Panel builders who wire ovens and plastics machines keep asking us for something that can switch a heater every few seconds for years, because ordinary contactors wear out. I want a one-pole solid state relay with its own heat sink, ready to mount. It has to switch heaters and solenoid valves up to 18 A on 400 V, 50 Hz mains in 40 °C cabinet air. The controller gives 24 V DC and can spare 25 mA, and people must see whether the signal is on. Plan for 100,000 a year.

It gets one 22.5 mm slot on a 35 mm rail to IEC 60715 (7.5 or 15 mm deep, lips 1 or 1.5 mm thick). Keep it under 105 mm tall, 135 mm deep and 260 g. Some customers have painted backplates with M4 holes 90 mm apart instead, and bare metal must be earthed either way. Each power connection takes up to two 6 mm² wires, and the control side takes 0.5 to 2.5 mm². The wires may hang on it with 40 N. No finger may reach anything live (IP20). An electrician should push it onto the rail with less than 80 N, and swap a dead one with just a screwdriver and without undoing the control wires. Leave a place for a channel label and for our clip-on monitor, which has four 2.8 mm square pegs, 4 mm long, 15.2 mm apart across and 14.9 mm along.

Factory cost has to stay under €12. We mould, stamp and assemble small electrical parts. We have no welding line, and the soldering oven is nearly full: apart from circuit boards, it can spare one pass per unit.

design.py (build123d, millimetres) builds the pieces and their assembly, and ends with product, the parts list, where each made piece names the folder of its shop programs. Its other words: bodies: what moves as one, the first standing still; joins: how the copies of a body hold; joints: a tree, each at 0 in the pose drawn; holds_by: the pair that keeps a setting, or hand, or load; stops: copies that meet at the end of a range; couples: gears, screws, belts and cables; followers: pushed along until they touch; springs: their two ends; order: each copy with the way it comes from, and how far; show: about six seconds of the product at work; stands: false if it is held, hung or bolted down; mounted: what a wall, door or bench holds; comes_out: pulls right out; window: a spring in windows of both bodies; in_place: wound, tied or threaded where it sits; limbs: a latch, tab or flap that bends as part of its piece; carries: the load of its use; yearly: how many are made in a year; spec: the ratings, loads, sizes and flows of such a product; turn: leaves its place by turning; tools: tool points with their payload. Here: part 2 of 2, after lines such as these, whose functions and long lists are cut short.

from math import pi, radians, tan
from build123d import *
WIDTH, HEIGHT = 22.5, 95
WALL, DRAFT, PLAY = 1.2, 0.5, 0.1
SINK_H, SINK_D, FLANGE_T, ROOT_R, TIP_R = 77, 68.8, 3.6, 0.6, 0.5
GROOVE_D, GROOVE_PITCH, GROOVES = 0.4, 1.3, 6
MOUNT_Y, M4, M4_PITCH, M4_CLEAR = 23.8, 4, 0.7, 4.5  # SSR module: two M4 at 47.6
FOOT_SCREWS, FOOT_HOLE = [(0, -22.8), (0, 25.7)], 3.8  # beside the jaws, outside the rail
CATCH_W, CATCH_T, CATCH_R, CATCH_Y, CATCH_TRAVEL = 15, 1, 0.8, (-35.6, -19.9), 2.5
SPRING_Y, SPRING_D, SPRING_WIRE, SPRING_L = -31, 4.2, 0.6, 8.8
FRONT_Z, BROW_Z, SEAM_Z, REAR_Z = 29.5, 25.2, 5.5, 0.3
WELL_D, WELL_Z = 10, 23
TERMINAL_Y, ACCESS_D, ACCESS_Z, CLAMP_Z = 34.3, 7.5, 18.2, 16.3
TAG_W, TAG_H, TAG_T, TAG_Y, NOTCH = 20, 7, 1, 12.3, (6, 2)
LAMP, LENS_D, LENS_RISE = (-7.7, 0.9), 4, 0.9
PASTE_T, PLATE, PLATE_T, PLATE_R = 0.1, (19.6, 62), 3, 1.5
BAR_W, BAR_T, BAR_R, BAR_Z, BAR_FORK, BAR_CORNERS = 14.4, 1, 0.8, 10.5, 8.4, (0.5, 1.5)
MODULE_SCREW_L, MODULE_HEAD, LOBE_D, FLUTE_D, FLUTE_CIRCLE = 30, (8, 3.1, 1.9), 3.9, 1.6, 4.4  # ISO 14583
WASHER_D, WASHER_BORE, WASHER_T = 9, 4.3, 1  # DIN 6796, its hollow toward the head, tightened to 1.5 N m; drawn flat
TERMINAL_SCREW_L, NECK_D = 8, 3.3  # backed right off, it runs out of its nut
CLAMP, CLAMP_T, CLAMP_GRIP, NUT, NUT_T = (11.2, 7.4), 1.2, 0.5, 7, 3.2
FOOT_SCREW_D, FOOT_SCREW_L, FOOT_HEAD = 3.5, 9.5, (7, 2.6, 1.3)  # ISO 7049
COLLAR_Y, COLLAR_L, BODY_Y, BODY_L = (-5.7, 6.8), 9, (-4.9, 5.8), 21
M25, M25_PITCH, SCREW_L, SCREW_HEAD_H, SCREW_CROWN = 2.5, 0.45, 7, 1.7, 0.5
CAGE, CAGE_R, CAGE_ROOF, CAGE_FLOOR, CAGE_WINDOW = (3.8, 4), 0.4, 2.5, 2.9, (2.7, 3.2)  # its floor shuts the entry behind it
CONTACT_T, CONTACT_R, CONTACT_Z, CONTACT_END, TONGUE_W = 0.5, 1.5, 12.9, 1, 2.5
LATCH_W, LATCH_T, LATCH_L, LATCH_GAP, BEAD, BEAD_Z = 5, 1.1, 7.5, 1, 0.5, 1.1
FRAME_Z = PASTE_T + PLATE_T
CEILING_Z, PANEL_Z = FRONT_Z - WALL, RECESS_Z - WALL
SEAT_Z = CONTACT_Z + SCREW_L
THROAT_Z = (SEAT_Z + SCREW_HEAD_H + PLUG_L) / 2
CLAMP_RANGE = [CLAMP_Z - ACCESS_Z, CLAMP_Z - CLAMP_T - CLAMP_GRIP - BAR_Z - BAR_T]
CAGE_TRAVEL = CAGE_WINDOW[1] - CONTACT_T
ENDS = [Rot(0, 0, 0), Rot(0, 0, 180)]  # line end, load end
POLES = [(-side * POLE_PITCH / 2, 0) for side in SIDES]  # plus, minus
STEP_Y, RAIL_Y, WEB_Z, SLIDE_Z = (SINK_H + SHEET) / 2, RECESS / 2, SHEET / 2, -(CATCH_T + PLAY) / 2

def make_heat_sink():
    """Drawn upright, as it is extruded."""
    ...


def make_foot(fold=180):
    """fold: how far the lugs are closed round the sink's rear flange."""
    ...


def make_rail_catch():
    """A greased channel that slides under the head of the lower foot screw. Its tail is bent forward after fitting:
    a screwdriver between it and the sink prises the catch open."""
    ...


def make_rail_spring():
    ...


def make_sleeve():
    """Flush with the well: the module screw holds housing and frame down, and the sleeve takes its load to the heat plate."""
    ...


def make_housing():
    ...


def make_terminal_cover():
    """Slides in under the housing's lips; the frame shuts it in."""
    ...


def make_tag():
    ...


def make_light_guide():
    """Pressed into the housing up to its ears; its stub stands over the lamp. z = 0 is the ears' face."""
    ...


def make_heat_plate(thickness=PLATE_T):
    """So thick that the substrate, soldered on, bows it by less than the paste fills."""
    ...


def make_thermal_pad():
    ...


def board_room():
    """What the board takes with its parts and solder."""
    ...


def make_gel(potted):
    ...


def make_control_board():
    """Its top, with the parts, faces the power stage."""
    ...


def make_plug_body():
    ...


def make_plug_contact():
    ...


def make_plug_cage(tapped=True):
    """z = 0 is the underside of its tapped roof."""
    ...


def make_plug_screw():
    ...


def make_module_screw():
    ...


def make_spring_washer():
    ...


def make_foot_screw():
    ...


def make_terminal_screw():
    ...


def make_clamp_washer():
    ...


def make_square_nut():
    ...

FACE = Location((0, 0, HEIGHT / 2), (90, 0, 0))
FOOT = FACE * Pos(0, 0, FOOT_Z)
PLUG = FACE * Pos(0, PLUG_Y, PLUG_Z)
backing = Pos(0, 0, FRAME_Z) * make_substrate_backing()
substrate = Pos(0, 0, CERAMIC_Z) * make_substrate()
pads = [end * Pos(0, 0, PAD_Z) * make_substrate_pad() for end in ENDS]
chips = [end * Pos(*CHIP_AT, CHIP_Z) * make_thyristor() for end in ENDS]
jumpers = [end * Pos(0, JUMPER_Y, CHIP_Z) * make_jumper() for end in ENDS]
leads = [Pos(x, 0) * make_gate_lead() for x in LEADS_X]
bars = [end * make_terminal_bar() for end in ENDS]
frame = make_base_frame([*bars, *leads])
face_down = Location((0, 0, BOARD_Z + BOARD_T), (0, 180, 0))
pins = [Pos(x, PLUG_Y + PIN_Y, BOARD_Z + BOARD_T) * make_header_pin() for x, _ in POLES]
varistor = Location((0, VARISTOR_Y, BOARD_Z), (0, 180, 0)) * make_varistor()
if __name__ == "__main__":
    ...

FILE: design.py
    gel = make_gel([frame, face_down * board_room(), varistor, backing, substrate, *pads, *chips, *jumpers, *leads, *bars, *pins])
    assembly = Compound(children=[
        Pos(0, 0, HEIGHT / 2) * make_heat_sink(),  # Heat sink-1
        FOOT * make_foot(),  # Foot-1
        FOOT * make_rail_catch(),  # Rail catch-1
        FOOT * Location((0, SPRING_Y + SPRING_L / 2, SLIDE_Z), (90, 0, 0)) * make_rail_spring(),  # Rail spring-1
        *[FOOT * Location((*at, z), (180, 0, 0)) * make_foot_screw() for at, z in zip(FOOT_SCREWS, (2 * SLIDE_Z, 0))],  # Foot screw
        FACE * make_thermal_pad(),  # Thermal pad-1
        FACE * Pos(0, 0, PASTE_T) * make_heat_plate(),  # Heat plate-1
        FACE * backing,  # Substrate backing-1
        FACE * substrate,  # Substrate-1
        *[FACE * pad for pad in pads],  # Substrate pad
        *[FACE * chip for chip in chips],  # Thyristor
        *[FACE * jumper for jumper in jumpers],  # Jumper
        *[FACE * lead for lead in leads],  # Gate lead
        FACE * varistor,  # Varistor-1
        *[FACE * bar for bar in bars],  # Terminal bar
        FACE * frame,  # Base frame-1
        FACE * gel,  # Gel-1
        *[FACE * end * Pos(0, TERMINAL_Y, BAR_Z - NUT_T) * make_square_nut() for end in ENDS],  # Square nut
        *[FACE * end * Pos(0, TERMINAL_Y, CLAMP_Z) * make_terminal_screw() for end in ENDS],  # Terminal screw
        *[FACE * end * Pos(0, TERMINAL_Y, CLAMP_Z) * make_clamp_washer() for end in ENDS],  # Clamp washer
        FACE * face_down * make_control_board(),  # Control board-1
        *[FACE * pin for pin in pins],  # Header pin
        FACE * make_housing(),  # Housing-1
        *[FACE * end * make_terminal_cover() for end in ENDS],  # Terminal cover
        FACE * Pos(*LAMP, PANEL_Z) * make_light_guide(),  # Light guide-1
        FACE * Pos(0, TAG_Y, FRONT_Z - TAG_T) * make_tag(),  # Tag-1
        *[FACE * end * Pos(0, MOUNT_Y, FRAME_Z) * make_sleeve() for end in ENDS],  # Sleeve
        *[FACE * end * Pos(0, MOUNT_Y, WELL_Z) * make_spring_washer() for end in ENDS],  # Spring washer
        *[FACE * end * Pos(0, MOUNT_Y, WELL_Z + WASHER_T) * make_module_screw() for end in ENDS],  # Module screw
        PLUG * make_plug_body(),  # Plug body-1
        *[PLUG * Pos(pole) * make_plug_contact() for pole in POLES],  # Plug contact
        *[PLUG * Pos(*pole, CONTACT_Z) * make_plug_cage() for pole in POLES],  # Plug cage
        *[PLUG * Location((*pole, SEAT_Z), (0, 0, 90)) * make_plug_screw() for pole in POLES],  # Plug screw
    ])

FRONT, REAR, UP, DOWN, ACROSS = [0, -1, 0], [0, 1, 0], [0, 0, 1], [0, 0, -1], [1, 0, 0]
GREY, TIN = "#d3d7d6 plastic", "tin"
TERMINALS, CONTROLS = {1: "line", 2: "load"}, {1: "plus", 2: "minus"}
LEADS = [f"Gate lead-{n}" for n in (1, 2, 3, 4)]
CLAMP_TURNS, CAGE_TURN = [360 * travel / M4_PITCH for travel in CLAMP_RANGE], 360 * CAGE_TRAVEL / M25_PITCH


def point(place, *at):
    return list((place * Pos(*at)).position)


def made(folder, material, finish, **more):
    return {"folder": folder, "material": material, "finish": finish, **more}


def thread(male, diameter, pitch, start, end):
    return [{"male": male, "d": diameter, "pitch": pitch, "from": [0, 0, start], "to": [0, 0, end]}]


def both(name):
    return [f"{name}-1", f"{name}-2"]


def put(*copies, way=FRONT, travel=40):
    return {"put": list(copies), "from": way, "travel": travel}


product = {
    "name": "Solid state contactor with heat sink, 20 A",
    "yearly": 100000,
    "pieces": {
        "Heat sink": made("heat_sink", "aluminium 6063-T6", "aluminium"),
        "Foot": made("foot", "structural steel S355", "zinc steel", set=True),
        "Rail catch": made("rail_catch", "structural steel S355", "zinc steel", set=True),
        "Rail spring": made("rail_spring", "spring steel", "blackened steel"),
        "Heat plate": made("heat_plate", "copper ETP", "nickel"),
        "Substrate backing": made("substrate_backing", "copper OFHC", "copper"),
        "Substrate": made("substrate", "ceramic Al2O3", "white ceramic"),
        "Substrate pad": made("substrate_pad", "copper OFHC", "copper"),
        "Jumper": made("jumper", "copper ETP", "copper"),
        "Gate lead": made("gate_lead", "copper ETP", TIN),
        "Terminal bar": made("terminal_bar", "copper ETP", TIN, set=True),
        "Base frame": made("base_frame", "PPS-GF40", GREY, set=True),  # V-0 by nature; it goes through the solder oven
        "Gel": made("gel", "silicone gel", "clear"),
        "Control board": made("control_board", "FR4", "green"),
        "Header pin": made("header_pin", "brass C260", TIN),
        "Housing": made("housing", "PBT-GF30 V0", GREY),
        "Terminal cover": made("terminal_cover", "PBT-GF30 V0", GREY),
        "Light guide": made("light_guide", "PC V0", "clear grey"),
        "Tag": made("tag", "PA6 V0", "#74c0c8 plastic"),
        "Sleeve": made("sleeve", "mild steel S235", "zinc steel"),
        "Plug body": made("plug_body", "PA6 V0", GREY),
        "Plug contact": made("plug_contact", "phosphor bronze", TIN, flexible=True),
        "Plug cage": made("plug_cage", "alloy steel 42CrMo4", "zinc steel", threads=thread(False, M25, M25_PITCH, 0, CAGE_ROOF)),
        "Plug screw": made("plug_screw", "bolt steel 23MnB4", "zinc steel", threads=thread(True, M25, M25_PITCH, -SCREW_L, 0)),
        "Thyristor": {"bought": "thyristor chip 1600 V 50 A 11 W, 6.35 x 6.35, corner gate 35 mA, solderable", "material": "silicon", "finish": "dark grey", "grams": 0.03},
        "Varistor": {"bought": "varistor disc 7 mm, 510 V AC 0.25 W, 125 C grade", "material": "ceramic ZnO varistor", "finish": "blue plastic", "grams": 0.9},
        "Thermal pad": {"bought": "thermal pad, phase-change paste film 0.1 mm, 3 W/mK", "material": "silicone", "finish": "grey", "grams": 0.4},
        "Module screw": {"bought": "six-lobe pan head screw ISO 14583 M4x30, class 8.8", "material": "steel", "finish": "zinc steel", "threads": thread(True, M4, M4_PITCH, 0, -MODULE_SCREW_L)},
        "Spring washer": {"bought": "conical spring washer DIN 6796 M4", "material": "spring steel", "finish": "blackened steel"},
        "Terminal screw": {"bought": "terminal screw M4x8 with captive clamp washer, class 8.8", "material": "steel", "finish": "zinc steel",
                           "threads": thread(True, M4, M4_PITCH, -CLAMP_T - PLAY, -TERMINAL_SCREW_L)},
        "Clamp washer": {"bought": "terminal screw M4x8 with captive clamp washer, class 8.8", "material": "steel", "finish": "zinc steel"},
        "Square nut": {"bought": "square nut DIN 557 M4", "material": "steel", "finish": "zinc steel", "threads": thread(False, M4, M4_PITCH, 0, NUT_T)},
        "Foot screw": {"bought": "pan head tapping screw ISO 7049 ST3.5x9.5", "material": "steel", "finish": "zinc steel",
                       "threads": thread(True, FOOT_SCREW_D, -GROOVE_PITCH, 0, -FOOT_SCREW_L)},
    },
    "bodies": {
        "frame": ["Heat sink-1"],
        "catch": ["Rail catch-1"],
        "plug": ["Plug body-1", *both("Plug contact")],
        **{f"{name} screw": [f"Terminal screw-{n}"] for n, name in TERMINALS.items()},
        **{f"{name} clamp": [f"Clamp washer-{n}"] for n, name in TERMINALS.items()},
        **{f"{name} screw": [f"Plug screw-{n}"] for n, name in CONTROLS.items()},
        **{f"{name} cage": [f"Plug cage-{n}"] for n, name in CONTROLS.items()},
    },
    "joins": [
        *[[foil, "Substrate-1", "braze"] for foil in ("Substrate backing-1", *both("Substrate pad"))],  # direct-bonded, with no filler
        ["Substrate backing-1", "Heat plate-1", "solder"],
        *[[*pair, "solder"] for n in (1, 2) for pair in (
            (f"Thyristor-{n}", f"Substrate pad-{n}"), (f"Jumper-{n}", f"Thyristor-{n}"), (f"Jumper-{n}", f"Substrate pad-{3 - n}"),
            (f"Gate lead-{2 * n - 1}", f"Thyristor-{n}"), (f"Gate lead-{2 * n}", f"Thyristor-{n}"),  # its gate and its cathode
            (f"Terminal bar-{n}", f"Substrate pad-{n}"))],
        *[[pin, "Control board-1", "solder"] for pin in (*LEADS, *both("Header pin"), "Varistor-1")],
        *[["Base frame-1", strip, "overmould"] for strip in (*both("Terminal bar"), *LEADS)],
        ["Base frame-1", "Control board-1", "stake"],
        ["Foot-1", "Heat sink-1", "stake"],  # its tab and folded lugs
        ["Base frame-1", "Heat plate-1", "glue"],  # silicone, which seals the potting well
        ["Gel-1", "Base frame-1", "glue"],  # it clings where it cures
        ["Thermal pad-1", "Heat sink-1", "glue"],  # only tacky; the module screws clamp it
        ["Housing-1", "Base frame-1", "snap"],
        ["Housing-1", "Tag-1", "snap"],
        ["Light guide-1", "Housing-1", "press"],
        *[[contact, "Plug body-1", "press"] for contact in both("Plug contact")],  # on barbs
    ],
    "joints": [
        {"name": "catch", "type": "slide", "on": "frame", "moves": "catch", "at": point(FOOT, 0, SPRING_Y, SLIDE_Z), "axis": DOWN, "range": [0, CATCH_TRAVEL]},
        {"name": "plug", "type": "slide", "on": "frame", "moves": "plug", "at": point(PLUG, 0, 0, 0), "axis": FRONT, "range": [0, 12],
         "comes_out": True, "holds_by": ["Plug contact-1", "Header pin-1"]},
        *[joint for (n, name), end in zip(TERMINALS.items(), ENDS) for joint in (
            {"name": f"{name} clamp", "type": "slide", "on": "frame", "moves": f"{name} clamp",
             "at": point(FACE * end, 0, TERMINAL_Y, CLAMP_Z), "axis": REAR, "range": CLAMP_RANGE},
            {"name": f"{name} screw", "type": "hinge", "on": f"{name} clamp", "moves": f"{name} screw",
             "at": point(FACE * end, 0, TERMINAL_Y, CLAMP_Z), "axis": REAR, "range": CLAMP_TURNS})],
        *[joint for (n, name), pole in zip(CONTROLS.items(), POLES) for joint in (
            {"name": f"{name} screw", "type": "hinge", "on": "plug", "moves": f"{name} screw",
             "at": point(PLUG, *pole, THROAT_Z), "axis": REAR, "range": [0, CAGE_TURN]},
            {"name": f"{name} cage", "type": "slide", "on": "plug", "moves": f"{name} cage",
             "at": point(PLUG, *pole, CONTACT_Z), "axis": FRONT, "range": [0, CAGE_TRAVEL]})],
    ],
    "couples": [
        *[{"follows": f"{name} clamp", "drive": f"{name} screw", "ratio": M4_PITCH / 360, "between": [f"Square nut-{n}", f"Terminal screw-{n}"]} for n, name in TERMINALS.items()],
        *[{"follows": f"{name} cage", "drive": f"{name} screw", "ratio": M25_PITCH / 360, "between": [f"Plug cage-{n}", f"Plug screw-{n}"]} for n, name in CONTROLS.items()],
    ],
    "stops": [
        *[{"joint": "catch", "at": at, "between": ["Rail catch-1", "Foot-1"]} for at in (0, CATCH_TRAVEL)],
        *[{"joint": f"{name} clamp", "at": at, "between": [f"Clamp washer-{n}", other]}
          for n, name in TERMINALS.items() for at, other in zip(CLAMP_RANGE, ("Housing-1", f"Terminal bar-{n}"))],
        *[{"joint": f"{name} cage", "at": at, "between": [f"Plug cage-{n}", f"Plug contact-{n}"]} for n, name in CONTROLS.items() for at in (0, CAGE_TRAVEL)],
    ],
    "springs": [{"copy": "Rail spring-1", "window": True, "from": ["frame", point(FOOT, 0, SPRING_Y - SPRING_L / 2, SLIDE_Z)],
                 "to": ["catch", point(FOOT, 0, SPRING_Y + SPRING_L / 2, SLIDE_Z)]}],
    "limbs": [{"name": "detent", "of": "Plug body-1", "at": point(PLUG, 0, COLLAR_Y[0] + LATCH_T / 2, LATCH_L), "axis": ACROSS, "range": [0, 5],
               "box": [[-(LATCH_W + LATCH_GAP) / 2, COLLAR_Y[0] - LATCH_GAP, -PLAY], [(LATCH_W + LATCH_GAP) / 2, COLLAR_Y[0] + LATCH_T + LATCH_GAP / 2, LATCH_L]]}],
    "followers": [{"joint": "detent", "between": ["Plug body-1", "Housing-1"], "toward": -1}],
    "order": [
        {"group": "substrate", "steps": [{"put": ["Substrate backing-1"]}, put("Substrate-1"), put(*both("Substrate pad"))]},
        {"group": "lead frame", "steps": [{"put": [*both("Terminal bar"), *LEADS]}, put("Base frame-1"), put(*both("Square nut"))]},
        {"group": "power stage", "steps": [  # stacked on solder preforms; one pass through the oven makes every joint and cures the seal
            {"put": ["Heat plate-1"]}, put("@substrate"), put(*both("Thyristor")), put(*both("Jumper")), put("@lead frame")]},
        {"group": "board", "steps": [{"put": ["Control board-1"]}, put(*both("Header pin")), put("Varistor-1", way=REAR)]},
        {"group": "shell", "steps": [{"put": ["Housing-1"]}, put("Light guide-1", way=REAR), put(*both("Terminal cover"), way=REAR)]},
        {"group": "module", "steps": [
            {"put": ["@power stage"]}, put("@board"), {"put": ["Gel-1"], "in_place": "poured"},
            put("Terminal screw-1", "Clamp washer-1"), put("Terminal screw-2", "Clamp washer-2"), put("@shell")]},
        {"group": "foot", "steps": [
            {"put": ["Foot-1"]},
            {"put": ["Rail catch-1"], "turn": {"at": point(FOOT, 0, -SINK_H / 2, SLIDE_Z), "axis": ACROSS, "angle": -11}, "path": [[0, 2, 10], [0, 10, 0]]},
            put("Rail spring-1", way=REAR)]},  # squeezed and tilted onto its pegs
        {"group": "plug", "steps": [
            {"group": "plus pole", "steps": [{"put": ["Plug cage-1"]}, put("Plug contact-1", way=UP)]},
            {"group": "minus pole", "steps": [{"put": ["Plug cage-2"]}, put("Plug contact-2", way=UP)]},
            {"put": ["Plug body-1"]}, put("@plus pole", way=REAR), put("@minus pole", way=REAR), put(*both("Plug screw"))]},
        {"put": ["Heat sink-1"]}, put("@foot", way=REAR), put(*both("Foot screw"), way=REAR),
        put("Thermal pad-1"), put("@module"), put(*both("Sleeve")), put(*both("Spring washer")), put(*both("Module screw")),
        put("Tag-1"), put("@plug"),
    ],
    "show": [
        {"move": {"catch": CATCH_TRAVEL}, "seconds": 0.4}, {"move": {"catch": 0}, "seconds": 0.3},
        {"move": {"line screw": CLAMP_TURNS[1] / 2, "load screw": CLAMP_TURNS[1] / 2, "plug": 12}, "seconds": 1.5},
        {"move": {"plus screw": CAGE_TURN / 2, "minus screw": CAGE_TURN / 2}, "seconds": 1.2},
        {"move": {"plug": 0}, "seconds": 1}, {"light": True, "seconds": 1.6},
    ],
    "carries": [{"on": ["Housing-1"], "newtons": 50}],  # the pull of its wires
    "stands": False,
    "mounted": ["Foot-1"],
    "spec": {
        # Ratings of the load side; ka is its surge for 10 ms, and its fuse lies upstream. The plug takes 15 to 24 V DC, 20 mA.
        "size": [WIDTH, 120.3, HEIGHT], "volts": 460, "amps": 20, "hz": 50, "ka": 0.6, "bil_kv": 6, "watts_lost": 22, "cooling": "AN", "ip": 20, "grams": 230,
        "loads": [{"joint": "line screw", "newton_metres": 2}, {"joint": "plus screw", "newton_metres": 0.5}],
        "mates": [["Foot-1", "DIN foot"], ["Heat sink-1", "sink SSR"]],  # the SSR's holes only: the face is half as wide
        "swap": {"pull": FRONT, "grip": "Housing-1", "release": "catch", "live": False, "tools": True},  # its lower end swings forward, then it lifts off
    },
}
